**Hand-over after the visit to the university's music technology laboratory**

They want a machine that plays angklung by itself: a tabletop player with twelve bamboo instruments in a row, each shaken to sound its own note. It will be used for teaching and will travel to exhibitions. We supply the instruments too. Each is the traditional kind, with two tubes an octave apart that hang loosely in a frame.

What they need:

- **Notes:** one chromatic octave, D5 to Db6, each within 10 cents. Any chord must work, up to all twelve notes together.
- **Tone:** a held note should be a steady tremolo of at least 8 shakes a second. Both tubes must strike on the forward and on the back stroke.
- **View:** the audience sits in front and must see all the instruments. Below them they want a name sign of at least 700 x 100 mm.
- **Size and mass:** at most 950 wide, 400 deep and 720 mm high, with the power adapter lying apart. One person carries it, so at most 15 kg.
- **Power:** a 12 V, 60 W desk adapter.
- **Control:** their students program a Raspberry Pi 4 B, which must sit inside (85 x 56 mm, four M2.5 holes on 58 x 49 mm). A MIDI keyboard plugs in by USB.
- **Safety:** a stop button to ISO 13850, within reach from the front even when the machine stands against a wall. Releasing it must not start anything. Visitors will grab an instrument while it plays; neither the hand nor the machine may come to harm.
- **Place:** indoors, on an ordinary table. It must not wander when everything plays.

We expect about ten a year. Price matters moderately: this is a middle-priced laboratory piece, neither a toy nor a concert instrument. Processes and suppliers are open.

The designer's answer:

**1. What one shake has to do**

I run the shakers at 540 rpm, or 9 shakes a second. Each tube has two tines in a slit of the base tube, with 3 mm of play. The frame must use up that play both ways and still have stroke left to strike with.

The heaviest instrument weighs about 170 g. If all of it moved 5 mm each way at the base, it would need 0.17 kg x (56.5 rad/s)² x 0.005 m = 2.7 N. I allow 4.8 N, to cover the stiffness of the hanger.

**2. Level base tubes under a sloping bar**

The instruments get shorter toward the high notes. Hung from a level bar, their base tubes would climb about 96 mm along the row, and every drive would need its own height. I slope the bar by 9° and keep all base tubes 200 mm above the table. Two drive heights then serve all twelve.

The bar runs through every frame, just behind the middle pole, so a nylon P-clip holds each middle pole directly against it. A slit rubber sleeve in the clip is the pivot. It turns at most 2.2° from plumb, and has no clearance to rattle.

**3. One crank for each note**

- *Solenoids:* a pull of 5 N across a 10 mm gap takes roughly 10 W. Twelve take 120 W, twice the adapter.
- *One shaft with twelve clutches:* this still needs an actuator for each note, and all notes share one speed.
- *Chosen:* a small 12 V gearmotor, a brass crank and a link to the rear of each base tube.

The throw is 5 mm. The largest instrument then rocks 2.01° end to end and the smallest 3.91°. The tubes' play takes 0.61 to 1.54°, and the tightest tube, the short D6, keeps 1.08° in hand. With a throw of 2 mm the C6 instrument would rock about 1.15°, less than the 1.45° of play in its short tube.

The allowance asks for 4.8 N x 5 mm = 24 mN m, against 30 rated. Counted as a horizontal push at the base tube, it rises to an estimated 32 at the worst crank angle of the last station. That is above the rating, but under the 40 that the current limit allows. The expected average is only 2 to 4 mN m.

**4. Ninety-two millimetres of drive on a 55 mm pitch**

From crank pin to motor plug, a drive is 92 mm long. In a single row it would need a pitch of about 95 mm, and a row of 1,045 mm. I alternate the motors: high at the rear with 85 mm links, and low at the front with 55 mm links. Each row then has 110 mm a drive.

The links are 3 mm stainless 304 rod between bought M3 ball links. Screwing the ends in or out sets an instrument plumb. The fork's pin is parallel to the crank pin, so the balls' swivel is left for an instrument that hangs askew.

**5. Pitch set by mouth and tongue**

At D5 a quarter wave is 343 / (4 x 587.3) = 146 mm. The air column is 130 mm long at its middle, from the node's upper face to the lip of the mouth, and the cut-away end supplies the rest. The depth of the tongue, 17.5 mm here, puts the wood on the same note. Culms vary, so every tube is tuned by hand before varnishing.

Base tubes, long tubes and short tubes each come in three diameters, four instruments to a size.

**6. A bar that shouldn't join in**

The tines strike 18 times a second. A 20 x 10 mm flat would ring fore and aft at about 15 Hz, too near. A 20 x 20 x 3 mm square tube in 6063-T6 gives about 38 Hz on rigid pinned ends. With the give of the uprights I estimate 32 Hz. That is close to the strikes' second harmonic, 36 Hz, so the loaded bar must be measured, and its section changed if it rings.

A cross rail under the deck ties the uprights' feet together. Each crossbar screw passes into a hole in its upright's core, so the bar's height doesn't rest on friction.

**7. A base behind the sign**

The base is 20 mm T-slot profile with ABS panels, tall enough to carry an 820 x 120 mm sign. I estimate 4.5 kg for it. A folded box of 1.5 mm steel has about 0.56 m² of sheet, or 6.6 kg, and would bring the machine to 14.6 kg, with hardly any reserve under 15.

**8. Sixty watts and a stop**

Each motor's driver holds it to 0.33 A. Twelve starting together take 12 x 0.33 = 4.0 A, or 48 W. I allow another 0.7 A, or 8 W, for the computer, its converter and the keyboard, which makes 4.7 A of the adapter's 5 A. A blocked motor loses 0.33² x 13.3 ohm = 1.45 W in its winding, 1.7 times the loss at its rated 0.25 A. How hot that makes it inside the housing must be measured before release. The drivers switch at 25 kHz, above hearing.

The motors must be ordered with a 1 nF capacitor. A larger one would draw stronger charging pulses through the bridge's current sensor.

The stop stands 13.5 mm outside the right end, near the front corner. One contact cuts the motors' supply; the other clears a latch that only a new start command sets. The computer stays on.

**Making ten a year, with one simple forming tool**

- Profiles, bar and motor rail: sawn, drilled and tapped.
- Panels, deck and sign: laser-cut ABS, with a recess milled behind the power switch. The housing is one ABS strip, bent hot round four corners.
- Rear wall: 5052-H32 sheet, laser-cut, with one fold to carry the lid.
- Lid: ABS, vacuum-formed.
- Motor holders and drive forks: printed PETG.
- Cranks: turned brass. Pins: turned stainless 303.
- Instruments: bamboo, sawn, drilled and milled, with rattan lashings.
- Driver board: four-layer FR4. Each kind of lead has its own connector.
- Bought: gearmotors, ball links, corner cubes, clips, controls, computer and converter.

No wire crosses a moving joint. The motor leads lie on the rear housing rail. The control wires pass through a grommet and run under the deck.

**Assembly and service**

1. Bolt the uprights and top side rails to the cross rail; close the base round its panels.
2. Fit the deck, housing rails and motor rail.
3. Build the twelve drives on the bench and screw them down.
4. Lower the housing over them; pass each link through its window and clip it to its crank.
5. Thread the finished instruments onto the bar, largest first, and bolt the bar behind the uprights.
6. Pin the links to the forks.
7. Fit the loaded rear wall; plug in the leads from above.
8. Tie an elastic cord over each base tube; set the speeds and try the stop.
9. Fit the lid and the sign.

With the lid off and fourteen plugs pulled, the rear wall can be unscrewed and taken away. The rubber sleeves can be renewed on hanging instruments.

**Check against the brief**

- Twelve notes within 10 cents: to be tested, tube by tube.
- All twelve together on 12 V, 60 W: not shown yet. The sum is 4.7 A of the adapter's 5 A with all motors at their current limit. The 0.3 A left must cover the spread of those limits and whatever computer and keyboard draw beyond their 8 W; both have to be measured.
- 8 shakes a second: to be tested; designed for 9.
- Both tubes striking both ways: to be tested; the geometry leaves at least 1.08° to spare.
- All instruments in view: met; the housing stands behind them, and the sign ends at 150 mm, below the lowest pole ends at 178.
- Sign: met, 820 x 120 mm.
- Size: met. Width is 854 mm over the stop and about 860 over the supply lead, depth about 350 with the leads, apart from the supply lead's run to the adapter, and height 652.
- 15 kg: to be tested; estimates run from 11 to 12.5 kg.
- Raspberry Pi inside, USB keyboard: met; its M2.5 standoffs stand on 58 x 49 mm, and a USB lead comes out for the keyboard.
- Stop within reach from the front: met, 50 mm behind the frame's front. No restart on release, and ISO 13850 as a whole: to be tested.
- Grabbed instrument: not met, and still to be tested. The crank gives at most 40 mN m / 5 mm = 8 N at mid-stroke, but more near its dead centres, and a finger can reach the link windows. Before release, a removable guard must keep fingers out of each window and the gap behind its fork. Its shape has still to be worked out: the rear end of the smallest base tube rises and falls by 98 mm x sin 3.91° = 6.7 mm, so a rigid hood close round it would nip a fingertip at its own edge. The push near the dead centres must also be limited without using up the stroke that the tubes need: a sprung link would have to stay rigid at the working force and yield just above it. The model below has neither yet.
- No wandering: to be tested. I estimate 19 N of shaking against 60 N of grip.
- Travel to exhibitions: open. The tubes hang loose, and the model has no case or padding to hold them; that must be designed and tried.
- Middle price: not costed; parts and hours must be priced first.

Trade-offs I accept: to take off an instrument, the bar must be unbolted, and the instrument slides over its end after its neighbours on that side. The motors have no speed sensors, so each channel is set by hand.

design.py (build123d, millimetres) builds the pieces and their assembly, and ends with product, the parts list, where each made piece names the folder of its shop programs. Its other words: bodies: what moves as one, the first standing still; joins: how the copies of a body hold; joints: a tree, each at 0 in the pose drawn; loops: pins that close a linkage; cables: drawn only; order: each copy with the way it comes from, and how far; show: about six seconds of the product at work; beside: lies by the product; yearly: how many are made in a year; spec: the ratings, loads, sizes and flows of such a product; drives: what moves each axis. Part 1 of 3:

FILE: design.py
"""Automated angklung player: twelve bamboo instruments hang from a sloping bar, each shaken by its own crank."""

import math
from functools import cache

from build123d import *


# T-slot profile, 20 series with a 6 mm slot
PROFILE, PROFILE_R, PROFILE_CORE = 20, 1.5, 4.2
SLOT_W, SLOT_LIP, SLOT_INNER, SLOT_DEPTH, SLOT_FLOOR = 6.2, 1.8, 11, 6, 6  # inside the slot
END_TAP = 15  # M5 in the core
SINK_D, SINK_DEPTH = 10, 8  # counterbore for an M5 button head
M3_CLEAR, M5_CLEAR, WASHER_T = 3.4, 5.5, 1
DRILL_CONE = math.tan(math.radians(90 - 118 / 2))  # height of a drill's point over its radius
HALF = PROFILE / 2

# Base
WIDTH = 840
FOOT_H, POST_L = 15, 85  # the sign bears on both front rails
FRONT_Y, BACK_Y = -90, 230
FOOT_D, FOOT_X, FOOT_WEB = 22, 370, 5
CUBE_WALL, CUBE_BORE = 4, 11.5
SHEET, PANEL_T = 3, 5
PANEL_IN_TOP, PANEL_IN_SIDE = 4, 5  # how far the panels reach into the slots
SIGN_W, SIGN_H, SIGN_LIP = 820, 120, 10
DECK_SCREWS_X = (-370, 0, 370)
LONG_RAIL_L, SIDE_RAIL_L = WIDTH - 2 * PROFILE, BACK_Y - FRONT_Y - 2 * PROFILE
SIDE_X, MID_Y = WIDTH / 2 - HALF, (FRONT_Y + BACK_Y) / 2
LOW_Z = FOOT_H + HALF
TOP_Z = LOW_Z + POST_L + PROFILE
FRAME_TOP = TOP_Z + HALF
DECK_TOP = FRAME_TOP + SHEET

# Uprights and crossbar
LEFT_UPRIGHT_L, RIGHT_UPRIGHT_L = 395, 280
BAR_H, BAR_Z, BAR_SLOPE = 20, 426, 9
BAR_T, BAR_WALL, BAR_R = 20, 3, 0.5  # square tube: loaded, it rings at 32 Hz, between three and four times the shaking rate
BRACKET_L, BRACKET_W, BRACKET_T, BRACKET_HOLE = 40, 17, 3, 30
CROSS_RAIL_Z = TOP_Z - PROFILE  # it ties the feet of the uprights together, and keeps the side rails from twisting

# Stations and hangers
NOTES = ("D5", "Eb5", "E5", "F5", "Gb5", "G5", "Ab5", "A5", "Bb5", "B5", "C6", "Db6")
STATIONS = range(len(NOTES))
PITCH, FIRST_X, AXIS_Z = 55, -312, 200
CLIP_W, CLIP_BORE, CLIP_T, CLIP_EAR = 11, 9.6, 1.2, 13.5
CUSHION_D, CUSHION_T, CUSHION_SLIT = 10, 1.6, 0.6  # squeezed by the clip; slit, so that it is renewed on the hanging instrument
POLE_Y = HALF - CLIP_BORE / 2 - CLIP_T

# Instruments: three sizes of four; y counts from the middle pole, z from the base tube's axis
SIZES, PER_SIZE = ("large", "medium", "small"), 4
BASE_TUBE_D, LONG_TUBE_D, SHORT_TUBE_D, CULM_WALL = (28, 26, 24), (34, 31, 28), (28, 25, 23), 3
BASE_TUBE_FRONT, BASE_TUBE_BACK = -82, 98
FRONT_POLE, REAR_POLE = -66, 80
LONG_BACK, SHORT_BACK = 66, -19  # the backs of the tongues
POLE_HOLE, POLE_SINK, GLUE_GAP = 7, 9, 0.1
POLE_D = POLE_HOLE - GLUE_GAP
POLE_L, POLE_STEP, POLE_FOOT = 474, 11, -22
LONG_TOP, LONG_STEP, SHORT_TOP, SHORT_STEP = 388, 11, 256, 8
LOWER_CROSS_Z, LOWER_CROSS_STEP, CROSS_OVER_CLIP = 193, 7, 18
CROSS_T, CROSS_H, CROSS_OVERHANG, SADDLE_DEPTH, SADDLE_R = 3, 8, 12, 0.8, 4
CROSS_X = POLE_D / 2 - SADDLE_DEPTH + CROSS_T / 2  # crosspieces, sounding tubes and slits lie in this plane, so that each tube hangs plumb
NOTCH_W, NOTCH_DEPTH, NOTCH_R, NOTCH_AHEAD = 6, 3, 1.2, 1.8  # the tongue rests here
EYE_W, EYE_H = 10, 7  # the crosspiece goes in flat and is turned upright; the tube then lifts by 2 at most, and stays in its notch
MOUTH_R = 40  # the cut from the side
NODE_Z, NODE_H, NODE_INSET, NODE_RAMP = 18, 8, 0.5, 1  # the node's ridge is pared to a band, clear of the tines' roots
NODE_T = 4  # the culm's own node, at its middle; its upper face is a drill's cone
TINE_W, TINE_L, TINE_ROOT_R, TINE_CHAMFER = 6, 13, 1, 0.5  # a tine is the culm's whole wall, and strikes with its hard skin
SLIT_W, SLIT_R, TINE_PLAY = 8, 1.5, 3
RATTAN_T, RATTAN_W, RATTAN_TURNS, RATTAN_TURNS_AT_CLIP = 1.2, 2.8, 8, 3
CORD_D, CORD_Y, CORD_HOLE, CORD_SPREAD = 0.8, -56, 3, 30  # the holes in the deck

# Tuning. The mouth's height over the node's underside puts the air column on the note, and the tongue's depth from its back
# puts the tube's first bending mode there (bamboo of 15 GPa and 700 kg/m3). Culms differ, so each is finished by hand against a tuner.
FIRST_HZ, TUNING_CENTS = 587.3, 10  # D5; the short tubes sound an octave higher
LONG_MOUTH = (134, 125.5, 118, 110.5, 104.5, 98, 92, 86.5, 81, 76, 71, 67)
SHORT_MOUTH = (63, 58.5, 54.5, 51, 48, 45, 42, 39, 37, 34.5, 32, 30.5)
LONG_TONGUE = (17.5, 17.7, 17.8, 17.8, 17.6, 17.6, 17.5, 17.3, 16.9, 16.7, 16.4, 16.1)
SHORT_TONGUE = (15.6, 15.6, 15.5, 15.3, 15, 14.8, 14.5, 14.2, 13.8, 13.4, 13, 12.5)

# Drives: two rows, because motor and crank are longer than the pitch
ROWS = ("High", "Low")
MOTOR_AT = {"High": (196, 212), "Low": (166, 188)}  # y and z of the shaft
LINK_L = {"High": 85, "Low": 55}  # between the balls; screwing their ends in or out by up to 4 sets the instrument plumb
ROD_D, ROD_THREAD, ROD_IN, LINK_PLAY = 3, 14, 8, 0.3
BALL_D, BALL_W, BALL_NECK = 6, 6, 4.2  # M3 ball link, which swivels by 14 degrees each way
END_D, END_T, END_L, END_SHANK, END_THREAD = 9, 3.2, 19, 6, 11  # its plastic end
PIN_HOLE, PIN_PLAY, PIN_PRESS, PIN_HEAD, PIN_HEAD_T, PIN_COLLAR, PIN_SEAT, PIN_TIP = 3, 0.05, 0.03, 5, 1, 2.5, 4.2, 1.25
GROOVE_D, GROOVE_W, E_CLIP_T, LEAD_IN = 2.3, 0.65, 0.6, 0.3  # DIN 6799 2.3
THROW, CRANK_D, CRANK_L, HUB_D, HUB_L = 5, 18, 14, 13, 8  # the stroke is three times the tines' play or more
CRANK_BORE_DEPTH, PIN_HOLE_DEPTH, SET_SCREW_Z = 6.5, 5, 3.5
MOTOR_D, GEARBOX_L, MOTOR_L, MOTOR_BOSS, MOTOR_HOLES = 25, 17, 48, 7, 17  # 25D gearmotor
SHAFT_D, SHAFT_L, SHAFT_FLAT, SHAFT_CHAMFER, END_BOARD = 4, 12, 1.5, 0.5, 3.6
HOLDER_W, HOLDER_L, HOLDER_WALL, HOLDER_FOOT, HOLDER_RIB, HOLDER_RIB_L = 28, 50, 3, 4, 2.4, 16
HOLDER_SCREWS, M3_SINK, PAD_T = ((-27, 8), (-44, -8)), 6.72, 2  # from the motor's face; their cones locate and square the holder
PLUG_L, PLUG_PLAY, FORK_GAP, FORK_EAR, FORK_H, FORK_REACH = 26, 0.4, 6.4, 3, 9, 10
DRIVE_PIN_Y = POLE_Y + BASE_TUBE_BACK + FORK_REACH
CRANK_GAP = SHAFT_L - CRANK_BORE_DEPTH  # the shaft's end stops on the floor of the bore
CRANK_FACE_X = (BALL_W + LINK_PLAY) / 2 + PIN_COLLAR
MOTOR_FACE_X = CRANK_FACE_X + CRANK_L + CRANK_GAP
MOTOR_RPM, PLAYING_RPM = 580, 540
MOTOR_AMPS, MOTOR_LIMIT = 0.25, 0.33  # at rated torque; what its driver holds it to, starting or blocked
MOTOR_TORQUE, PEAK_TORQUE = 0.03, 0.04  # N m at the crank, at these two currents; without the limit it would stall at 0.9 A and 0.12 N m
MOTOR_NF = 1  # the suppression capacitor across the motor; small, as every PWM edge charges it through the bridge's sense resistor
LINK_FORCE = 4.8  # N, the most that a shaking instrument asks for
LEAST_ROCKING = {0: 2, 11: 3}  # degrees that the largest and the smallest instrument must rock, end to end

# Housing
HOUSING_W, HOUSING_H, HOUSING_R, LID_H = 796, 131, 15, 18
HOUSING_RAIL_Y, HOUSING_Y, HOUSING_RETURN = 140, 130, 40
REAR_RAIL_SCREWS_X = (-300, 300)
ANGLE_W, ANGLE_T, RAIL_SCREWS_X = 60, 4, (-345, -125, 125, 345)
WINDOW_W, WINDOW_H, WINDOW_R, WINDOW_X = 24, 18, 4, -1.5  # behind each base tube
WINDOW_Z = {"High": 203, "Low": 197}  # level with each row's links
LEDGE_L, LEDGE_W, LEDGE_SCREWS_X = 760, 16, (-220, 0, 220)  # two strips bonded behind the face
LID_SHEET, LID_T, SKIRT_T = 4, 3, 2.7  # forming thins the sheet to these walls
LID_PLAY, LID_DRAFT, LID_EDGE_R = 1, 3, 1
LID_SCREWS_X = (-310, -255, -200, -145, -90, 190)  # each holds a clip of the lead on the lid
LID_SCREW_Y = 216
WALL_W, WALL_T, WALL_BEND_R, WALL_FLANGE, FLANGE_W, WALL_SHOULDER = 764, 2, 2, 26, 690, 8  # rear wall
RETURN_SCREW_X, RETURN_SCREWS_Z = 370, (200, 262)
VENT_W, VENT_H, VENT_PITCH, VENT_COUNT, VENTS_AT = 4, 28, 9, 5, ((-160, 242), (62, 258))
FLOOR_Z = DECK_TOP + PROFILE
HOUSING_TOP = FLOOR_Z + HOUSING_H

# Electrics on the rear wall, as x and z
CLINCH_HOLE, STANDOFF_L = 4.2, 10
BOARD_AT, BOARD_W, BOARD_H, BOARD_T, BOARD_R = (62, 258), 220, 60, 1.6, 3
BOARD_HOLES = [(x, y) for x in (-105, -35, 35, 105) for y in (-25, 25)]
# The sockets stand on the board and face forward, just under the lid. Each kind of lead has its own, so that none fits a wrong place
SOCKET_PITCH, SOCKET_Y = 16, 14  # of the motors' sockets
SUPPLY_ON_BOARD, STOP_ON_BOARD, CONVERTER_ON_BOARD, SIGNAL_ON_BOARD = (101, 3), (101, -12), (-101, 3), (-99, -13)
XH2, XH4, PH2 = (7.4, 5.8, 7, 3), (12.4, 5.8, 7, 3), (5.9, 4.5, 6, 2)  # JST sockets: width, depth, height, and how far the plug stands out
VH2, MICRO_FIT4, MICRO_FIT2 = (7.9, 8.5, 10.9, 5.6), (9.7, 7.4, 9.9, 7.7), (6.9, 5.3, 16.9, 7.7)
XH_PITCH, PH_PITCH, VH_PITCH, MICRO_FIT_PITCH, VH_HOLE = 2.5, 2, 3.96, 3, 1.7
SOCKET_WALL, SOCKET_FLOOR, PLUG_GRIP = 0.8, 1.5, 0.04
PI_AT, PI_W, PI_H = (-170, 242), 85, 56
PI_HOLES = [(x, y) for x in (-19, 39) for y in (-24.5, 24.5)]  # Raspberry Pi, M2.5 on 58 x 49
CONVERTER_AT, CONVERTER_HOLES = (-88, 244), [(0, -19), (0, 19)]
JACK_AT, FUSE_AT, GROMMET_AT, SWITCH_SOCKET_AT = (338, 240), (300, 262), (-345, 262), (235, 262)
JACK_HOLE, FUSE_HOLE, GROMMET_HOLE = 8.1, 12.2, 16
LANE_Y, LANE_STEP, LANE_RISE, HARNESS_CLIPS_X = 224.5, 2, 3, (-135, -80, 190, 250)  # the motors' leads lie on the rear housing rail
LEAD_D, THIN_LEAD_D, WIRE_D, POWER_WIRE_D = 4, 3, 1.3, 1.8
ADAPTER_AT = (230, 300)  # on the table behind, x and y
BOARD_Y = BACK_Y + WALL_T - STANDOFF_L

# Controls in the right end of the base, as y and z. The stop is at the front corner and stands out past the frame (ISO 13850)
STOP_AT, SWITCH_AT = (-40, 75), (45, 75)
STOP_HOLE, STOP_RING_D, STOP_RING_T, SWITCH_HOLE = 16.2, 40, 1, (19.2, 12.9)
RECESS, RECESS_R, RECESS_DEPTH = (28, 20), 4.5, 3  # behind the rocker, whose barbs take a wall of 2
LOOM_AT, LOOM_HOLE, LOOM_BORE = (187, 195), 20, 13  # x and y where their six wires and two plugs pass through motor rail and deck
LOOM_PITCH, LOOM_Y, LOOM_X = 2, 160, 365  # under the deck they run side by side to the right, and then forward
LOOM_CLIPS_X, LOOM_CLIPS_Y = (220, 330), (90, 0)
CONTROL_X = SIDE_X + PANEL_T / 2

X, Y, Z = Vector(1, 0, 0), Vector(0, 1, 0), Vector(0, 0, 1)
ON_FLOOR = (Align.CENTER, Align.CENTER, Align.MIN)
HANGING = (Align.CENTER, Align.CENTER, Align.MAX)


def station_x(k):
    return FIRST_X + k * PITCH


def bar_z(x):
    return BAR_Z - x * math.tan(math.radians(BAR_SLOPE))


def clip_z(k):
    return bar_z(station_x(k) + CLIP_EAR)


def row_of(k):
    return ROWS[k % 2]


def tube_d(k, long):
    return (LONG_TUBE_D if long else SHORT_TUBE_D)[k // PER_SIZE]


def cross_z(k, long):
    """The middle of the crosspiece that carries the long or the short tube."""
    return clip_z(k) + CROSS_OVER_CLIP - AXIS_Z if long else LOWER_CROSS_Z - k * LOWER_CROSS_STEP


def tube_y(d, long):
    return (LONG_BACK if long else SHORT_BACK) - d / 2


def notch_y(long):
    return (LONG_BACK if long else SHORT_BACK) - NOTCH_AHEAD


def hertz(k, long):
    return FIRST_HZ * 2 ** (k / 12) * (1 if long else 2)


def notch_z(k, long):
    return cross_z(k, long) + CROSS_H / 2 - NOTCH_DEPTH


def tube_sizes(k, long):
    """Diameter; the heights of tip, mouth and eye over the node's underside; and the depth of the tongue."""
    top = LONG_TOP - k * LONG_STEP if long else SHORT_TOP - k * SHORT_STEP
    mouth, tongue = (LONG_MOUTH[k], LONG_TONGUE[k]) if long else (SHORT_MOUTH[k], SHORT_TONGUE[k])
    return tube_d(k, long), top - NODE_Z, mouth, notch_z(k, long) - EYE_H / 2 - NODE_Z, tongue


def slits(size):
    """Middle and length of the two slits. At rest the rear tine leans on its end."""
    tubes = ((SHORT_TUBE_D[size], False), (LONG_TUBE_D[size], True))
    return [(tube_y(d, long) - TINE_PLAY / 2, d + TINE_PLAY) for d, long in tubes]


def swing(k, long):
    """The degrees that a tube swings in its frame until the front tine strikes."""
    bore = BASE_TUBE_D[k // PER_SIZE] / 2 - CULM_WALL
    arm = notch_z(k, long) - math.sqrt(bore**2 - (CROSS_X + TINE_W / 2) ** 2)
    return round(math.degrees(TINE_PLAY / arm), 2)


def rocking(k):
    """The degrees that an instrument rocks forward and back in its clip: the two dead centres of its crank."""
    row, clip, pin = row_of(k), (POLE_Y, clip_z(k)), (DRIVE_PIN_Y, AXIS_Z)
    a, b = math.dist(clip, pin), math.dist(clip, MOTOR_AT[row])
    reaches = (math.dist(pin, MOTOR_AT[row]), LINK_L[row] + THROW, LINK_L[row] - THROW)
    plumb, *ends = (math.degrees(math.acos((a**2 + b**2 - c**2) / (2 * a * b))) for c in reaches)
    return [round(plumb - end, 2) for end in ends]


def crank_pin_at(row):
    """y and z of the crank pin while the instrument hangs plumb."""
    y, z = MOTOR_AT[row]
    reach = math.hypot(DRIVE_PIN_Y - y, AXIS_Z - z)
    angle = math.atan2(AXIS_Z - z, DRIVE_PIN_Y - y) - math.acos((THROW**2 + reach**2 - LINK_L[row] ** 2) / (2 * THROW * reach))
    return y + THROW * math.cos(angle), z + THROW * math.sin(angle)


def holder_screws(k):
    return around((station_x(k) + MOTOR_FACE_X, MOTOR_AT[row_of(k)][0]), HOLDER_SCREWS)


def socket_x(k):
    """Of a motor's socket, on the driver board."""
    return (k - (len(NOTES) - 1) / 2) * SOCKET_PITCH


def around(centre, offsets):
    return [(centre[0] + dx, centre[1] + dz) for dx, dz in offsets]


def vents():
    return [(x + (i - (VENT_COUNT - 1) / 2) * VENT_PITCH, z) for x, z in VENTS_AT for i in range(VENT_COUNT)]


def wall_holes():
    """The round holes of the rear wall: diameter, and x and z of each."""
    return [
        (M5_CLEAR, [(x, DECK_TOP + HALF) for x in RAIL_SCREWS_X]),
        (M3_CLEAR, [(s * RETURN_SCREW_X, z) for s in (-1, 1) for z in RETURN_SCREWS_Z]),
        (CLINCH_HOLE, around(BOARD_AT, BOARD_HOLES) + around(PI_AT, PI_HOLES) + around(CONVERTER_AT, CONVERTER_HOLES)),
        (JACK_HOLE, [JACK_AT]),
        (FUSE_HOLE, [FUSE_AT]),
        (GROMMET_HOLE, [GROMMET_AT]),
    ]


def cord_holes():
    return [(station_x(k) + s * CORD_SPREAD / 2, POLE_Y + CORD_Y) for k in STATIONS for s in (-1, 1)]


def panel_outline(span):
    """A panel between two posts, with its corners cut back round the cubes."""
    x, low, high = span / 2 - 0.5, 0.5, POST_L - 0.5
    right = [(x, -SLOT_DEPTH), (x, low), (span / 2 + PANEL_IN_SIDE, low), (span / 2 + PANEL_IN_SIDE, high), (x, high), (x, POST_L + PANEL_IN_TOP)]
    return right + [(-u, v) for u, v in reversed(right)]


def deck_outline():
    """The deck, notched round each upright and its bracket."""
    x, inner, near, far = WIDTH / 2, WIDTH / 2 - PROFILE - 0.5, -HALF - 0.5, HALF + BRACKET_L + 0.5
    right = [(x, FRONT_Y), (x, near), (inner, near), (inner, far), (x, far), (x, BACK_Y)]
    return right + [(-u, v) for u, v in reversed(right)]


def deck_screws():
    return [(x, FRONT_Y + HALF) for x in DECK_SCREWS_X]


def housing_rail_screws():
    return [(s * SIDE_X, HOUSING_RAIL_Y) for s in (-1, 1)] + [(x, BACK_Y - HALF) for x in REAR_RAIL_SCREWS_X]


def slot_outline():
    """One T-slot, open toward +y."""
    floor, lip = HALF - SLOT_DEPTH, HALF - SLOT_LIP
    right = [(SLOT_FLOOR / 2, floor), (SLOT_INNER / 2, floor + (SLOT_INNER - SLOT_FLOOR) / 2), (SLOT_INNER / 2, lip), (SLOT_W / 2, lip), (SLOT_W / 2, HALF)]
    return right + [(-u, v) for u, v in reversed(right)]


def turned(outline):
    """A solid of revolution about Z through (radius, z) corners."""
    with BuildPart() as part:
        with BuildSketch(Plane.XZ):
            Polygon(*outline, align=None)
        revolve(axis=Axis.Z)
    return part.part


# Frame


def make_profile(length, tapped=(), sunk=(), drilled=(), spotted=()):
    """A length of T-slot profile along X. tapped: the ends (-1, 1) with M5. The rest are the x of holes from +Z:
    sunk for a screw's head, drilled through, or spotted as far as the core for a screw's tip."""
    with BuildPart() as rail:
        with BuildSketch(Plane.YZ):
            RectangleRounded(PROFILE, PROFILE, PROFILE_R)
            with PolarLocations(0, 4):
                Polygon(*slot_outline(), align=None, mode=Mode.SUBTRACT)
            Circle(PROFILE_CORE / 2, mode=Mode.SUBTRACT)
        extrude(amount=length / 2, both=True)
        for end in tapped:
            with Locations(Plane(X * end * length / 2, z_dir=X * end)):
                Hole(5 / 2, END_TAP)
        for x in sunk:
            with Locations((x, 0, HALF)):
                CounterBoreHole(M5_CLEAR / 2, SINK_D / 2, SINK_DEPTH)
        for x in drilled:
            with Locations((x, 0, HALF)):
                Hole(M5_CLEAR / 2)
        for x in spotted:
            with Locations((x, 0, 0)):
                add(turned([(0, -M5_CLEAR / 2 * DRILL_CONE), (M5_CLEAR / 2, 0), (M5_CLEAR / 2, HALF), (0, HALF)]), mode=Mode.SUBTRACT)
    return rail.part


def make_long_rail():
    return make_profile(LONG_RAIL_L, (-1, 1))


def make_bottom_side_rail():
    return make_profile(SIDE_RAIL_L, (-1, 1))


def make_top_side_rail():
    return make_profile(SIDE_RAIL_L, (-1, 1), drilled=[-MID_Y])


def make_post():
    return make_profile(POST_L, (-1, 1))


def bar_seat(side, length):
    """Along an upright, the hole that takes the tip of the crossbar's screw and so sets the bar's height."""
    return bar_z(side * SIDE_X) - FRAME_TOP - length / 2


def make_left_upright():
    return make_profile(LEFT_UPRIGHT_L, (-1,), spotted=[bar_seat(-1, LEFT_UPRIGHT_L)])


def make_right_upright():
    return make_profile(RIGHT_UPRIGHT_L, (-1,), spotted=[bar_seat(1, RIGHT_UPRIGHT_L)])


def make_front_housing_rail():
    """The cross rail under the uprights is the same piece."""
    return make_profile(WIDTH, (), (-SIDE_X, SIDE_X))


def make_rear_housing_rail():
    return make_profile(WIDTH, (), REAR_RAIL_SCREWS_X)


def on_bar(x):
    """How far along the crossbar a place x lies."""
    return x / math.cos(math.radians(BAR_SLOPE))


def make_crossbar():
    """Square tube, front face up, with ends that stand upright when it slopes."""
    end, lean = on_bar(WIDTH / 2), BAR_H / 2 * math.tan(math.radians(BAR_SLOPE))
    with BuildPart() as bar:
        with BuildSketch():
            Polygon((-end + lean, -BAR_H / 2), (end + lean, -BAR_H / 2), (end - lean, BAR_H / 2), (-end - lean, BAR_H / 2), align=None)
        extrude(amount=-BAR_T)
        fillet(bar.edges().filter_by(Axis.X), BAR_R)
        with Locations((0, 0, -BAR_T / 2)):
            Box(2 * WIDTH, BAR_H - 2 * BAR_WALL, BAR_T - 2 * BAR_WALL, mode=Mode.SUBTRACT)
        with Locations(*[(on_bar(s * SIDE_X), 0) for s in (-1, 1)]):
            Hole(M5_CLEAR / 2)
        with Locations(*[(on_bar(station_x(k) + CLIP_EAR), 0) for k in STATIONS]):
            Hole(4 / 2, BAR_WALL)
    return bar.part


def make_panel(span, notches=()):
    with BuildPart() as panel:
        with BuildSketch():
            Polygon(*panel_outline(span), align=None)
            for x in notches:
                with Locations((x, POST_L)):
                    RectangleRounded(PROFILE + 1, 2 * PROFILE + 1, 1, mode=Mode.SUBTRACT)
        extrude(amount=PANEL_T)
    return panel.part


def make_side_panel():
    """Notched for the cross rail."""
    return make_panel(SIDE_RAIL_L, [-MID_Y])


def on_control_panel(place):
    return place[0] - MID_Y, place[1] - LOW_Z - HALF


def make_control_panel():
    """The right side panel, which carries the stop button and the power switch; z = 0 is its inner face."""
    with BuildPart() as panel:
        add(make_side_panel())
        with BuildSketch():
            with Locations(on_control_panel(STOP_AT)):
                Circle(STOP_HOLE / 2)
            with Locations(on_control_panel(SWITCH_AT)):
                Rectangle(*SWITCH_HOLE)
        extrude(amount=PANEL_T, mode=Mode.SUBTRACT)
        with BuildSketch():
            with Locations(on_control_panel(SWITCH_AT)):
                RectangleRounded(*RECESS, RECESS_R)
        extrude(amount=RECESS_DEPTH, mode=Mode.SUBTRACT)
    return panel.part


def make_back_panel():
    return make_panel(LONG_RAIL_L)


def make_deck():
    """Its notches and holes set the housing rails' distance from the uprights."""
    with BuildPart() as deck:
        with BuildSketch():
            Polygon(*deck_outline(), align=None)
            with Locations(*deck_screws(), *housing_rail_screws()):
                Circle(M5_CLEAR / 2, mode=Mode.SUBTRACT)
            with Locations(*cord_holes()):
                Circle(CORD_HOLE / 2, mode=Mode.SUBTRACT)
            with Locations(LOOM_AT):
                Circle(LOOM_BORE / 2, mode=Mode.SUBTRACT)
        extrude(amount=SHEET)
    return deck.part


def make_sign():
    with BuildPart() as sign:
        with BuildSketch():
            RectangleRounded(SIGN_W, SIGN_H, PROFILE_R)
        extrude(amount=SHEET)
    return sign.part


# Housing


def make_motor_rail():
    """Angle, its corner on the X axis: the wide leg carries the holders, the short one hangs on the front housing rail."""
    with BuildPart() as rail:
        with BuildSketch(Plane.YZ):
            Rectangle(ANGLE_W, ANGLE_T, align=(Align.MIN, Align.MAX))
            Rectangle(ANGLE_T, PROFILE, align=(Align.MIN, Align.MAX))
        extrude(amount=WIDTH / 2, both=True)
        with Locations(*[(x, y - HOUSING_RAIL_Y - HALF) for k in STATIONS for x, y in holder_screws(k)]):
            Hole(3 / 2, ANGLE_T)
        with Locations((LOOM_AT[0], LOOM_AT[1] - HOUSING_RAIL_Y - HALF)):
            Hole(LOOM_HOLE / 2, ANGLE_T)
        with Locations(*[Plane((x, 0, -HALF), z_dir=-Y) for x in RAIL_SCREWS_X]):
            Hole(M5_CLEAR / 2, ANGLE_T)
    return rail.part


def make_housing():
    """One strip bent round four corners: the face on y = 0, both ends, and two returns for the rear wall."""
    depth = BACK_Y - HOUSING_Y
    with BuildPart() as housing:
        with BuildSketch():
            with Locations((0, depth / 2)):
                RectangleRounded(HOUSING_W, depth, HOUSING_R)
                RectangleRounded(HOUSING_W - 2 * SHEET, depth - 2 * SHEET, HOUSING_R - SHEET, mode=Mode.SUBTRACT)
            with Locations((0, depth)):
                Rectangle(HOUSING_W - 2 * HOUSING_RETURN, 4 * SHEET, mode=Mode.SUBTRACT)
        extrude(amount=HOUSING_H)
        with BuildSketch(Plane.XZ):
            with Locations(*[(station_x(k) + WINDOW_X, WINDOW_Z[row_of(k)] - FLOOR_Z) for k in STATIONS]):
                RectangleRounded(WINDOW_W, WINDOW_H, WINDOW_R)
        extrude(amount=-SHEET, mode=Mode.SUBTRACT)
        with Locations(*[Plane((s * RETURN_SCREW_X, depth, z - FLOOR_Z), z_dir=Y) for s in (-1, 1) for z in RETURN_SCREWS_Z]):
            Hole(M3_CLEAR / 2, SHEET)
    return housing.part


def make_housing_ledge():
    """Its edge on y = 0 is bonded to the face. The lower one is screwed to the rail; the upper one stiffens the rim and lets the key through."""
    with BuildPart() as ledge:
        with BuildSketch():
            Rectangle(LEDGE_L, LEDGE_W, align=(Align.CENTER, Align.MIN))
            with Locations(*[(x, HOUSING_RAIL_Y - HOUSING_Y - SHEET) for x in LEDGE_SCREWS_X]):
                Circle(M5_CLEAR / 2, mode=Mode.SUBTRACT)
        extrude(amount=PANEL_T)
    return ledge.part


def make_rear_wall():
    """Inner face on y = 0, lower edge on z = 0, with a flange forward for the lid."""
    height = HOUSING_TOP - DECK_TOP
    with BuildPart() as wall:
        with BuildSketch(Plane.YZ) as section:
            Polygon((0, 0), (WALL_T, 0), (WALL_T, height), (WALL_T - WALL_FLANGE, height), (WALL_T - WALL_FLANGE, height - WALL_T), (0, height - WALL_T), align=None)
            fillet(section.vertices().sort_by_distance((WALL_T, height))[0], WALL_BEND_R + WALL_T)
            fillet(section.vertices().sort_by_distance((0, height - WALL_T))[0], WALL_BEND_R)
        extrude(amount=FLANGE_W / 2, both=True)
        with BuildSketch(Plane.XZ):
            Rectangle(WALL_W, height - WALL_SHOULDER, align=(Align.CENTER, Align.MIN))
        extrude(amount=-WALL_T)
        with BuildSketch(Plane.XZ.shift_origin((0, 0, -DECK_TOP))):
            for d, places in wall_holes():
                with Locations(*places):
                    Circle(d / 2)
            with Locations(*vents()):
                SlotOverall(VENT_H, VENT_W, rotation=90)
        extrude(amount=-WALL_T, mode=Mode.SUBTRACT)
        with Locations(*[(x, LID_SCREW_Y - BACK_Y, height) for x in LID_SCREWS_X]):
            Hole(CLINCH_HOLE / 2, WALL_T)
    return wall.part


LID_Y = (HOUSING_Y + BACK_Y + WALL_T) / 2


def lid_form(depth, top=0, skirt=0):
    """The room under the lid, or with its two walls its outside, from z = top down to -depth."""
    play = LID_PLAY + skirt
    with BuildPart() as form:
        with BuildSketch(Plane.XY.offset(top)):
            RectangleRounded(HOUSING_W + 2 * play, BACK_Y + WALL_T - HOUSING_Y + 2 * play, HOUSING_R + play)
        extrude(amount=-depth - top, taper=-LID_DRAFT)
        fillet(form.edges().group_by(Axis.Z)[-1], LID_EDGE_R + skirt)
    return form.part


def make_lid():
    with BuildPart() as lid:
        add(lid_form(LID_H - LID_T, LID_T, SKIRT_T))
        add(lid_form(LID_H), mode=Mode.SUBTRACT)
        with Locations(*[(x, LID_SCREW_Y - LID_Y, LID_T) for x in LID_SCREWS_X]):
            Hole(M3_CLEAR / 2)
    return lid.part


# Instruments


@cache
def make_base_tube(size):
    d = BASE_TUBE_D[size]
    with BuildPart() as tube:
        with BuildSketch(Plane.XZ.offset(-BASE_TUBE_FRONT)):
            Circle(d / 2)
            Circle(d / 2 - CULM_WALL, mode=Mode.SUBTRACT)
        extrude(amount=BASE_TUBE_FRONT - BASE_TUBE_BACK)
        with Locations(*[(0, y, d / 2) for y in (FRONT_POLE, 0, REAR_POLE)]):
            CounterSinkHole(POLE_HOLE / 2, POLE_SINK / 2, d, 90)
        with BuildSketch():
            for y, length in slits(size):
                with Locations((CROSS_X, y)):
                    RectangleRounded(SLIT_W, length, SLIT_R)
        extrude(amount=d / 2, mode=Mode.SUBTRACT)
    return tube.part


def pole_length(n):
    return POLE_L - n * POLE_STEP


@cache
def make_pole(n):
    """The outer poles of instrument n, which is also the middle pole of the one before it."""
    with BuildPart() as pole:
        Cylinder(POLE_D / 2, pole_length(n), align=ON_FLOOR)
    return pole.part


def cross_poles(long):
    return (FRONT_POLE, 0, REAR_POLE) if long else (FRONT_POLE, 0)


def make_crosspiece(long):
    """Lies along X with its saddles up; the notch for the tongue is in its -Y edge."""
    poles = cross_poles(long)
    with BuildPart() as strip:
        with BuildSketch() as outline:
            with Locations(((poles[0] + poles[-1]) / 2, 0)):
                SlotOverall(poles[-1] - poles[0] + 2 * CROSS_OVERHANG, CROSS_H)
            with Locations((notch_y(long), -CROSS_H / 2)):
                RectangleRounded(NOTCH_W, 2 * NOTCH_DEPTH, NOTCH_R, mode=Mode.SUBTRACT)
        extrude(amount=-CROSS_T)
        with Locations(*[(y, 0, SADDLE_R - SADDLE_DEPTH) for y in poles]):
            Cylinder(SADDLE_R, 2 * CROSS_H, rotation=(90, 0, 0), mode=Mode.SUBTRACT)
    return strip.part


def make_upper_crosspiece():
    return make_crosspiece(True)


def make_lower_crosspiece():
    return make_crosspiece(False)


def mouth_rise(cut):
    """From the lip of the mouth up to where the tongue's edge runs straight, for a cut of that depth."""
    return math.sqrt(MOUTH_R**2 - (MOUTH_R - cut) ** 2)


def foot_outline(d):
    """Radius and z from the tines' tips up over the pared node; z = 0 is the node's underside."""
    skin, band = d / 2, d / 2 - NODE_INSET
    return [(skin - TINE_CHAMFER, -TINE_L), (skin, TINE_CHAMFER - TINE_L), (skin, NODE_T - NODE_RAMP), (band, NODE_T), (band, NODE_H - NODE_RAMP), (skin, NODE_H)]


def make_sounding_tube(k, long):
    """One length of culm, hollow on both sides of its node. Below it, two strips of the wall are left as tines;
    above it lie the resonator, and then a tongue with an eye for its crosspiece."""
    d, length, mouth, eye, tongue = tube_sizes(k, long)
    bore = d / 2 - CULM_WALL
    with BuildPart() as tube:
        add(turned([(0, -TINE_L), *foot_outline(d), (d / 2, length), (bore, length), (bore, NODE_T + bore * DRILL_CONE), (0, NODE_T)]))
        with BuildSketch(Plane.XZ) as hollow:
            Rectangle(bore, TINE_L, align=(Align.MIN, Align.MAX))
            fillet(hollow.vertices().sort_by_distance((bore, 0))[0], TINE_ROOT_R)
        revolve(axis=Axis.Z, mode=Mode.SUBTRACT)
        with BuildSketch(Plane.YZ):
            with Locations((d / 2 - tongue - MOUTH_R, mouth + mouth_rise(d - tongue))):
                Circle(MOUTH_R)
                Rectangle(2 * MOUTH_R, length, align=(Align.CENTER, Align.MIN))
        extrude(amount=d, both=True, mode=Mode.SUBTRACT)
        with BuildSketch(Plane.XZ):
            with Locations(*[(s * (TINE_W + d) / 2, -TINE_L) for s in (-1, 1)]):
                Rectangle(d, 2 * TINE_L)
        extrude(amount=d, both=True, mode=Mode.SUBTRACT)
        with BuildSketch(Plane.XZ):
            with Locations((0, eye)):
                SlotOverall(EYE_W, EYE_H)
        extrude(amount=-d, mode=Mode.SUBTRACT)
    return tube.part


def make_long_tube(k):
    return make_sounding_tube(k, True)


def make_short_tube(k):
    return make_sounding_tube(k, False)


def make_lashing(turns_below=RATTAN_TURNS):
    """Rattan wound up the pole, over the crosspiece and on up the pole."""
    r = POLE_D / 2
    with BuildPart() as lashing:
        for way, turns in ((1, RATTAN_TURNS), (-1, turns_below)):
            ribs = [(r + RATTAN_T - (0.25 if i % 2 == 0 else 0), way * (CROSS_H / 2 + i * RATTAN_W / 2)) for i in range(2 * turns + 1)]
            add(turned([(r, ribs[0][1]), *ribs, (r, ribs[-1][1])]))
        with BuildSketch(Plane.XZ):
            with Locations((CROSS_X, 0)):
                RectangleRounded(CROSS_T + 2 * RATTAN_T, CROSS_H + 2 * RATTAN_T, RATTAN_T)
                Rectangle(CROSS_T, CROSS_H, mode=Mode.SUBTRACT)
            Rectangle(2 * CROSS_X - CROSS_T, 2 * CROSS_H, mode=Mode.SUBTRACT)
        extrude(amount=RATTAN_W, both=True)
        Cylinder(r, 4 * CROSS_H, mode=Mode.SUBTRACT)
    return lashing.part


CUSHION_L = 2 * (CROSS_OVER_CLIP - CROSS_H / 2 - RATTAN_TURNS_AT_CLIP * RATTAN_W)


def make_hanger_cushion():
    """Rubber sleeve in which the middle pole rocks; the lashing above stands on it."""
    with BuildPart() as sleeve:
        Cylinder(CUSHION_D / 2, CUSHION_L)
        Hole(CUSHION_D / 2 - CUSHION_T)
        Box(CUSHION_D, CUSHION_SLIT, CUSHION_L, align=(Align.MIN, Align.CENTER, Align.CENTER), mode=Mode.SUBTRACT)
    return sleeve.part


def make_p_clip(bore, width, t, ear, hole):
    """The loop stands on Z; both ears point to +X and lie against a face at +Y."""
    r = bore / 2 + t
    with BuildPart() as clip:
        Cylinder(r, width)
        with BuildSketch(Plane.XZ.offset(-r)):
            Rectangle(ear, width, align=(Align.MIN, Align.CENTER))
            with Locations((ear, 0)):
                Circle(width / 2)
                Circle(hole / 2, mode=Mode.SUBTRACT)
        extrude(amount=2 * t)
        Hole(bore / 2)
    return clip.part


# Drives


def make_motor_holder(row):
    """The motor's face lies on x = 0; the foot runs back under the crank."""
    axis = MOTOR_AT[row][1] - FLOOR_Z - PAD_T
    with BuildPart() as holder:
        with BuildSketch():
            with Locations((-HOLDER_L / 2, 0)):
                Rectangle(HOLDER_L, HOLDER_W)
        extrude(amount=HOLDER_FOOT)
        with Locations(*[(x, y, HOLDER_FOOT) for x, y in HOLDER_SCREWS]):
            CounterSinkHole(M3_CLEAR / 2, M3_SINK / 2, HOLDER_FOOT, 90)
        fillet(holder.edges().filter_by(Axis.Z).group_by(Axis.X)[0], 4)
        with BuildSketch(Plane.YZ):
            Rectangle(HOLDER_W, axis, align=(Align.CENTER, Align.MIN))
            with Locations((0, axis)):
                Circle(HOLDER_W / 2)
        extrude(amount=-HOLDER_WALL)
        for y in (-HOLDER_W / 2, HOLDER_W / 2 - HOLDER_RIB):
            with BuildSketch(Plane.XZ.offset(-y)):
                Polygon((-HOLDER_WALL - HOLDER_RIB_L, HOLDER_FOOT), (-HOLDER_WALL, HOLDER_FOOT), (-HOLDER_WALL, axis - 4), align=None)
            extrude(amount=-HOLDER_RIB)
        with Locations(Plane((0, 0, axis), z_dir=X)):
            CounterSinkHole(MOTOR_BOSS / 2 + 0.15, MOTOR_BOSS / 2 + 0.65, HOLDER_WALL, 90)
        with Locations(*[Plane((0, s * MOTOR_HOLES / 2, axis), z_dir=X) for s in (-1, 1)]):
            Hole(M3_CLEAR / 2, HOLDER_WALL)
    return holder.part


def make_motor_pad():
    with BuildPart() as pad:
        with BuildSketch():
            with Locations((-HOLDER_L / 2, 0)):
                RectangleRounded(HOLDER_L, HOLDER_W, 4)
            with Locations(*HOLDER_SCREWS):
                Circle(M3_CLEAR / 2, mode=Mode.SUBTRACT)
        extrude(amount=PAD_T)
    return pad.part


MOTOR_SOCKET = Plane((0, 0, -MOTOR_L - END_BOARD), x_dir=Y, z_dir=-Z).location


def make_gearmotor():
    """25D gearmotor: face on z = 0, two M3 at 17. Its end board carries a suppression capacitor and a JST XH socket."""
    with BuildPart() as motor:
        add(turned([(0, 2.5), (MOTOR_BOSS / 2, 2.5), (MOTOR_BOSS / 2, 0), (MOTOR_D / 2, 0), (MOTOR_D / 2, -GEARBOX_L), (12.2, -GEARBOX_L), (12.2, 1 - MOTOR_L), (11.2, -MOTOR_L),
                    (3.2, -MOTOR_L), (3.2, -MOTOR_L - 2), (11, -MOTOR_L - 2), (11, -MOTOR_L - END_BOARD), (0, -MOTOR_L - END_BOARD)]))
        with Locations((0, 0, -MOTOR_L)):
            with GridLocations(1, 16, 1, 2):
                Box(2, 0.6, END_BOARD + 1, align=HANGING)
        with Locations((7, 0, -MOTOR_L - END_BOARD)):
            Cylinder(2.5, 2, align=HANGING)
        add(MOTOR_SOCKET * make_socket(*XH2))
        with Locations((0, 0, 2.5)):
            Hole(SHAFT_D / 2 + 0.02, 14.7)
        with GridLocations(MOTOR_HOLES, 1, 2, 1):
            Hole(3 / 2, 6)
    return motor.part


def make_motor_shaft():
    with BuildPart() as shaft:
        Cylinder(SHAFT_D / 2, 2 * SHAFT_L)
        chamfer(shaft.edges().sort_by(Axis.Z)[-1], SHAFT_CHAMFER)
        with Locations((0, SHAFT_FLAT + 1, SHAFT_L)):
            Box(SHAFT_D, 2, 8, align=HANGING, mode=Mode.SUBTRACT)
    return shaft.part


def crank_outline():
    hub, disc = HUB_D / 2, CRANK_D / 2
    return [(0, 0), (hub - 0.5, 0), (hub, 0.5), (hub, HUB_L), (disc - 0.5, HUB_L), (disc, HUB_L + 0.5), (disc, CRANK_L), (0, CRANK_L)]


def make_crank():
    """Hub on the motor's shaft, with an M3 set screw on the flat; the pin stands in the disc."""
    with BuildPart() as crank:
        add(turned(crank_outline()))
        with Locations(Plane((0, 0, 0), z_dir=-Z)):
            CounterSinkHole(SHAFT_D / 2, SHAFT_D / 2 + LEAD_IN, CRANK_BORE_DEPTH, 90)
        with Locations((THROW, 0, CRANK_L)):
            CounterSinkHole(PIN_HOLE / 2, PIN_HOLE / 2 + LEAD_IN, PIN_HOLE_DEPTH, 90)
        with Locations(Plane((0, HUB_D / 2, SET_SCREW_Z), z_dir=Y)):
            Hole(3 / 2, HUB_D / 2)
    return crank.part


def pin_end(groove):
    """The running part of a pin from its E-clip groove at that height to its tip."""
    r, tip = (PIN_HOLE - PIN_PLAY) / 2, groove + GROOVE_W + PIN_TIP
    return [(r, groove), (GROOVE_D / 2, groove), (GROOVE_D / 2, groove + GROOVE_W), (r, groove + GROOVE_W), (r, tip - LEAD_IN), (r - LEAD_IN, tip), (0, tip)]


CRANK_PIN_GROOVE = PIN_COLLAR + BALL_W + LINK_PLAY
DRIVE_PIN_GROOVE = FORK_GAP + 2 * FORK_EAR + LINK_PLAY


def make_crank_pin():
    seat, r = (PIN_HOLE + PIN_PRESS) / 2, (PIN_HOLE - PIN_PLAY) / 2
    return turned([(0, -PIN_SEAT), (seat - LEAD_IN, -PIN_SEAT), (seat, LEAD_IN - PIN_SEAT), (seat, 0), (PIN_HEAD / 2, 0), (PIN_HEAD / 2, PIN_COLLAR), (r, PIN_COLLAR), *pin_end(CRANK_PIN_GROOVE)])


def make_drive_pin():
    return turned([(0, -PIN_HEAD_T), (PIN_HEAD / 2, -PIN_HEAD_T), (PIN_HEAD / 2, 0), ((PIN_HOLE - PIN_PLAY) / 2, 0), *pin_end(DRIVE_PIN_GROOVE)])


ROD_START = END_L - ROD_IN


def rod_length(row):
    return LINK_L[row] - 2 * ROD_START


def make_link(row):
    """A rod along Z with M3 at both ends, for two ball links."""
    with BuildPart() as link:
        Cylinder(ROD_D / 2, rod_length(row), align=ON_FLOOR)
        chamfer(link.edges().filter_by(GeomType.CIRCLE), LEAD_IN)
    return link.part


def make_link_end():
    """The plastic end of a ball link: its eye lies round Z, and its threaded shank points to +X."""
    with BuildPart() as end:
        Cylinder(END_D / 2, END_T)
        with Locations(Plane.YZ):
            add(turned([(0, 3.5), (END_T / 2 - 0.1, 3.5), (END_T / 2 - 0.1, 5), (END_SHANK / 2, 8), (END_SHANK / 2, END_L), (0, END_L)]))
        Box(6, END_T + 1, END_T, align=(Align.MIN, Align.CENTER, Align.CENTER))
        Sphere(BALL_D / 2 + 0.02, mode=Mode.SUBTRACT)
        with Locations(Plane.YZ.offset(END_L)):
            Hole(ROD_D / 2, END_THREAD)
    return end.part


def make_link_ball():
    with BuildPart() as ball:
        Sphere(BALL_D / 2)
        Cylinder(BALL_NECK / 2, BALL_W)
        Hole(PIN_HOLE / 2)
    return ball.part

@cache
def make_drive_fork(size):
    """A plug for the rear end of the base tube, pinned by the rear pole; z = 0 is the tube's end.
    Its pin lies parallel to the crank pin: the link's slope only turns the eyes, and the balls' whole swivel is left for an instrument that hangs askew."""
    r = BASE_TUBE_D[size] / 2 - CULM_WALL - PLUG_PLAY / 2
    with BuildPart() as fork:
        Cylinder(r, PLUG_L, align=HANGING)
        chamfer(fork.edges().sort_by(Axis.Z)[0], 1)
        with BuildSketch(Plane.YZ):
            Rectangle(FORK_H, FORK_REACH, align=(Align.CENTER, Align.MIN))
            with Locations((0, FORK_REACH)):
                Circle(FORK_H / 2)
                Circle(PIN_HOLE / 2, mode=Mode.SUBTRACT)
        extrude(amount=FORK_GAP / 2 + FORK_EAR, both=True)
        with BuildSketch():
            Rectangle(FORK_GAP, 2 * FORK_H)
            with GridLocations(1, FORK_H, 1, 2):
                RegularPolygon(FORK_GAP / 2 + 0.6, 4)
        extrude(amount=2 * FORK_REACH, mode=Mode.SUBTRACT)
        with Locations(Plane((0, 0, REAR_POLE - BASE_TUBE_BACK), z_dir=Y)):
            Hole(POLE_HOLE / 2 + PLUG_PLAY / 2)
    return fork.part


# Electrics


def make_driver_board():
    # The holes for the smaller sockets' pins and the vias are left to the layout
    with BuildPart() as board:
        with BuildSketch():
            RectangleRounded(BOARD_W, BOARD_H, BOARD_R)
            with Locations(*BOARD_HOLES):
                Circle(3.2 / 2, mode=Mode.SUBTRACT)
            with Locations(SUPPLY_ON_BOARD):
                with GridLocations(VH_PITCH, 1, 2, 1):
                    Circle(VH_HOLE / 2, mode=Mode.SUBTRACT)
        extrude(amount=BOARD_T)
    return board.part


PI_USB, PI_POWER, PI_HEADER = (-PI_W / 2 - 2, 1, 5.4), (31.3, 29.25, 3), (10, -24.5, 3.9)  # the mouths of a USB A and the USB C socket; the foot of the 40 header pins
HEADER_PITCH, HEADER_PIN, USB_STACK, USB_PITCH, USB_C = 2.54, 0.64, 8, 18, (8.3, 2.4, 6.5)


def make_computer():
    """Raspberry Pi 4 B, with its USB and network sockets toward -X."""
    with BuildPart() as pi:
        with BuildSketch():
            RectangleRounded(PI_W, PI_H, 3)
            with Locations(*PI_HOLES):
                Circle(2.7 / 2, mode=Mode.SUBTRACT)
        extrude(amount=1.4)
        parts = [(-36, 19, 17, 13, 16), (-36, 1, 17, 13, 16), (-34, -17.7, 21, 16, 13.5), (*PI_HEADER[:2], 51, 5, 2.5), (13, -4.5, 15, 15, 2.4),
                 (-2.5, -4.5, 10, 15, 1), (30.5, -14, 10.5, 13, 1.6), (31.3, 25.5, 9, 7.5, 3.2), (16.5, 25.5, 6.5, 7.5, 3), (3, 25.5, 6.5, 7.5, 3), (-11.5, 22, 7, 14, 6)]
        for x, y, w, h, high in parts:
            with Locations((x, y, 1.4)):
                Box(w, h, high, align=ON_FLOOR)
        with Locations(PI_HEADER):
            with GridLocations(HEADER_PITCH, HEADER_PITCH, 20, 2):
                Box(HEADER_PIN, HEADER_PIN, 6, align=ON_FLOOR)
        with Locations(*[(PI_USB[0], y, z) for y in (PI_USB[1], PI_USB[1] + USB_PITCH) for z in (PI_USB[2], PI_USB[2] + USB_STACK)]):
            Box(20, 12, 4.5, mode=Mode.SUBTRACT)
        with BuildSketch(Plane(PI_POWER, x_dir=X, z_dir=-Y)):
            SlotOverall(*USB_C[:2])
        extrude(amount=USB_C[2], mode=Mode.SUBTRACT)
    return pi.part


@cache
def make_socket(w, depth, high, out):
    """Keyed socket that stands on z = 0, with its mouth up."""
    with BuildPart() as socket:
        Box(w, depth, high, align=ON_FLOOR)
        with BuildSketch(Plane.XY.offset(SOCKET_FLOOR)):
            Rectangle(w - 2 * SOCKET_WALL, depth - 2 * SOCKET_WALL)
            Rectangle(2, depth, align=(Align.CENTER, Align.MIN))
        extrude(amount=high, mode=Mode.SUBTRACT)
    return socket.part


@cache
def make_plug(w, depth, high, out):
    """As it sits in its socket."""
    with BuildPart() as plug:
        with BuildSketch(Plane.XY.offset(SOCKET_FLOOR)):
            Rectangle(w - 2 * SOCKET_WALL + PLUG_GRIP, depth - 2 * SOCKET_WALL + PLUG_GRIP)
            Rectangle(1.8, depth / 2, align=(Align.CENTER, Align.MIN))
        extrude(amount=high - SOCKET_FLOOR)
        with Locations((0, 0, high)):
            Box(w, depth, out, align=ON_FLOOR)
    return plug.part


FEED_PLUG_H, FEED_PLUG_L = 9, 14


def make_feed_plug():
    """Angled USB C plug: its shell points to -Z, and its lead leaves toward -Y."""
    with BuildPart() as plug:
        with BuildSketch():
            SlotOverall(USB_C[0], USB_C[1] + PLUG_GRIP)
        extrude(amount=-USB_C[2])
        with BuildSketch():
            RectangleRounded(12, 7, 2)
        extrude(amount=FEED_PLUG_H)
        with Locations(Plane((0, 0, FEED_PLUG_H / 2), z_dir=-Y)):
            Cone(3.6, 2.2, FEED_PLUG_L, align=ON_FLOOR)
    return plug.part


def make_converter():
    """Potted step-down module with two ears."""
    with BuildPart() as module:
        with BuildSketch():
            RectangleRounded(12, 48, 4)
            with Locations(*CONVERTER_HOLES):
                Circle(M3_CLEAR / 2, mode=Mode.SUBTRACT)
        extrude(amount=3)
        with BuildSketch():
            RectangleRounded(46, 28, 2)
        extrude(amount=14)
    return module.part


def make_jack():
    with BuildPart() as jack:
        add(turned([(0, -9), (3.25, -9), (3.25, -8), (4, -8), (4, 0), (5, 0), (5, 2), (2.8, 2), (2.8, -7), (1, -7), (1, 1), (0, 1)]))
        with Locations((0, 0, -9)):
            with GridLocations(5, 1, 2, 1):
                Box(0.6, 2.5, 4, align=HANGING)
    return jack.part


def make_fuse_holder():
    with BuildPart() as holder:
        add(turned([(0, -24), (5, -24), (5, -10), (6, -10), (6, 0), (7.5, 0), (7.5, 3), (6, 3), (6, 11), (5, 12), (0, 12)]))
        with Locations((0, 0, -24)):
            with GridLocations(7, 1, 2, 1):
                Box(0.6, 3, 5, align=HANGING)
    return holder.part


def make_power_switch():
    with BuildPart() as switch:
        Box(21, 15, 2, align=ON_FLOOR)
        Box(19, 12.7, 11, align=HANGING)
        with BuildSketch(Plane.XZ):
            Polygon((-8.3, 2), (8.3, 2), (8.3, 5.1), (-8.3, 3), align=None)
        extrude(amount=5, both=True)
        with Locations((0, 0, -11)):
            with GridLocations(7, 1, 2, 1):
                Box(0.8, 4.8, 6, align=HANGING)
    return switch.part


def make_stop_button():
    """Latching mushroom button for a 16 mm hole."""
    with BuildPart() as button:
        add(turned([(0, -22), (7, -22), (7, -12), (8, -12), (8, 0), (10, 0), (10, 5), (6, 5), (6, 11), (15, 11), (15, 16), (12, 19), (0, 20)]))
        with Locations((0, 0, -22)):
            with GridLocations(7, 7, 2, 2):
                Box(0.6, 3, 6, align=HANGING)
    return button.part


def make_grommet():
    r, bore = GROMMET_HOLE / 2, LEAD_D / 2
    return turned([(bore, -WALL_T - 1.5), (r + 1.5, -WALL_T - 1.5), (r + 1.5, -WALL_T), (r, -WALL_T), (r, 0), (r + 1.5, 0), (r + 1.5, 1.5), (bore, 1.5)])


def make_loom_grommet():
    """Push-in grommet: a flange above the motor rail, and a tapered lip that springs out below it."""
    r, bore = LOOM_HOLE / 2, LOOM_BORE / 2
    return turned([(bore, -ANGLE_T - 3), (r - 1, -ANGLE_T - 3), (r + 0.8, -ANGLE_T), (r, -ANGLE_T), (r, 0), (r + 2, 0), (r + 2, 2), (bore, 2)])


def make_usb_plug():
    """The lead leaves at z = 0; the USB A shell points to +Z."""
    with BuildPart() as plug:
        add(turned([(0, 0), (2.6, 0), (3.6, 9), (0, 9)]))
        with BuildSketch(Plane.XY.offset(9)):
            RectangleRounded(15, 7.5, 2)
        extrude(amount=18)
        with Locations((0, 0, 27)):
            Box(12, 4.5 + PLUG_GRIP, 11, align=ON_FLOOR)
    return plug.part


def make_keyboard_socket():
    """The USB socket at the free end of the lead, which leaves at z = 0."""
    with BuildPart() as socket:
        add(turned([(0, 0), (2.6, 0), (3.8, 10), (0, 10)]))
        with BuildSketch(Plane.XY.offset(10)):
            RectangleRounded(15, 9, 2.5)
        extrude(amount=25)
        fillet(socket.edges().filter_by(Axis.Y).group_by(Axis.Z)[0], 1.5)
        with Locations((0, 0, 35)):
            Box(12.2, 4.7, 10, align=HANGING, mode=Mode.SUBTRACT)
    return socket.part


def make_supply_plug():
    """Angled barrel plug 5.5 x 2.1; the lead leaves toward +X."""
    with BuildPart() as plug:
        add(turned([(1.05, -9), (2.75, -9), (2.75, 0), (5, 0), (5, 14), (0, 14), (0, -0.5), (1.05, -0.5)]))
        with Locations(Plane((0, 0, 9), z_dir=X)):
            Cone(4.5, 2.8, 22, align=ON_FLOOR)
    return plug.part


def make_adapter():
    with BuildPart() as adapter:
        Box(115, 50, 31, align=ON_FLOOR)
        fillet(adapter.edges(), 4)
        with Locations((-57.5, 0, 15.5)):
            Box(30, 24, 16, mode=Mode.SUBTRACT)
    return adapter.part


def make_harness_clip():
    """Self-adhesive clip for a flat run of leads."""
    # Its strap opens to take them
    with BuildPart() as clip:
        Box(14, 17, 6, align=ON_FLOOR)
        with Locations((0, 0, LANE_RISE)):
            Box(14, 14, 3.6, mode=Mode.SUBTRACT)
    return clip.part


# Standard parts


def shank(d, length):
    return [(0, -length), (0.39 * d, -length), (d / 2, 0.12 * d - length)]


def with_hexagon(outline, top, across, depth):
    with BuildPart() as screw:
        add(turned(outline))
        with BuildSketch(Plane.XY.offset(top)):
            RegularPolygon(across / 2, 6, major_radius=False)
        extrude(amount=-depth, mode=Mode.SUBTRACT)
    return screw.part


@cache
def make_button_screw(d, length):
    head, high, key = {2.5: (4.7, 1.4, 1.5), 3: (5.7, 1.65, 2), 5: (9.5, 2.75, 3)}[d]
    crown = [(d / 2, 0), (head / 2, 0), (head / 2, 0.15 * high), (0.42 * head, 0.55 * high), (0.23 * head, high), (0, high)]
    return with_hexagon(shank(d, length) + crown, high, key, 0.6 * high)


def make_countersunk_screw(d, length):
    head, key, depth = {3: (M3_SINK, 2, 1.3), 5: (11.2, 3, 2.2)}[d]
    return with_hexagon(shank(d, length) + [(d / 2, (d - head) / 2), (head / 2, 0), (0, 0)], 0, key, depth)


def make_set_screw():
    return with_hexagon(shank(3, 5) + [(1.5, 0), (0, 0)], 0, 1.5, 2)


def make_hanger_screw():
    with BuildPart() as screw:
        add(turned(shank(4, 10) + [(2, 0), (4, 0), (4, 1.4), (3.5, 2.4), (2.45, 3.1), (0, 3.1)]))
        with BuildSketch(Plane.XY.offset(3.1)):
            Rectangle(4.2, 0.9)
            Rectangle(0.9, 4.2)
        extrude(amount=-1.8, mode=Mode.SUBTRACT)
    return screw.part


def make_ring(bore, d, high):
    return turned([(bore / 2, 0), (d / 2, 0), (d / 2, high), (bore / 2, high)])


def make_nut(d, across, high):
    with BuildPart() as nut:
        with BuildSketch():
            RegularPolygon(across / 2, 6, major_radius=False)
            Circle(d / 2, mode=Mode.SUBTRACT)
        extrude(amount=high)
    return nut.part


def make_lock_nut():
    with BuildPart() as nut:
        add(make_nut(3, 5.5, 2.4))
        add(turned([(1.5, 2.4), (2.6, 2.4), (2.2, 4), (1.5, 4)]))
    return nut.part


def make_clinch_nut():
    return turned([(1.5, -0.9), (CLINCH_HOLE / 2, -0.9), (CLINCH_HOLE / 2, 0), (3.15, 0), (3.15, 1.5), (1.5, 1.5)])


def make_e_clip():
    with BuildPart() as clip:
        with BuildSketch():
            Circle(3)
            Circle(GROOVE_D / 2, mode=Mode.SUBTRACT)
            Rectangle(3, 0.9 * GROOVE_D, align=(Align.MIN, Align.CENTER), mode=Mode.SUBTRACT)
        extrude(amount=E_CLIP_T)
    return clip.part


NUT_TOP, NUT_BOTTOM = -0.3, -5


def make_slot_nut():
    """M5 nut whose spring ball keeps it where it is put; z = 0 is the face of the profile, whose slot runs along X."""
    right = [(3.3, NUT_BOTTOM), (5, -3.3), (5, -SLOT_LIP), (2.95, -SLOT_LIP), (2.95, NUT_TOP)]
    with BuildPart() as nut:
        with BuildSketch(Plane.YZ):
            Polygon(*right, *[(-u, v) for u, v in reversed(right)], align=None)
        extrude(amount=5, both=True)
        extrude(nut.faces().sort_by(Axis.X)[-1], amount=3)
        with Locations((5.5, 0, 1.5 - SLOT_DEPTH)):
            Sphere(1.5)
        Hole(5 / 2)
    return nut.part


def make_slot_cover():
    """Flush strip that snaps behind the lips of a slot along X; z = 0 is the face of the profile."""
    neck, barb, leg = SLOT_W / 2 - 0.05, SLOT_W / 2 + 0.3, SLOT_W / 2 - 0.8
    right = [(neck, 0), (neck, -SLOT_LIP), (barb, -SLOT_LIP), (neck - 0.2, -2 * SLOT_LIP), (leg, -2 * SLOT_LIP), (leg, -0.6)]
    with BuildPart() as cover:
        with BuildSketch(Plane.YZ):
            Polygon(*right, *[(-u, v) for u, v in reversed(right)], align=None)
        extrude(amount=LONG_RAIL_L / 2, both=True)
    return cover.part


def make_corner_cube():
    """Three-way connector: profiles meet its +X, +Y and +Z faces."""
    with BuildPart() as cube:
        Box(PROFILE, PROFILE, PROFILE)
        fillet(cube.edges(), 1)
        for way in (X, Y, Z):
            with Locations(Plane(way * -HALF, z_dir=-way)):
                Hole(CUBE_BORE / 2, PROFILE - CUBE_WALL)
        for way in (X, Y, Z):
            with Locations(Plane(way * (HALF - CUBE_WALL), z_dir=-way)):
                add(turned([(0, 0), (5.6, 0), (M5_CLEAR / 2, M5_CLEAR / 2 - 5.6), (M5_CLEAR / 2, -CUBE_WALL), (0, -CUBE_WALL)]), mode=Mode.SUBTRACT)
    return cube.part


def make_corner_cap():
    return turned([(0, -3), (CUBE_BORE / 2 - 0.5, -3), (CUBE_BORE / 2, -2.5), (CUBE_BORE / 2, 0), (0, 0)])
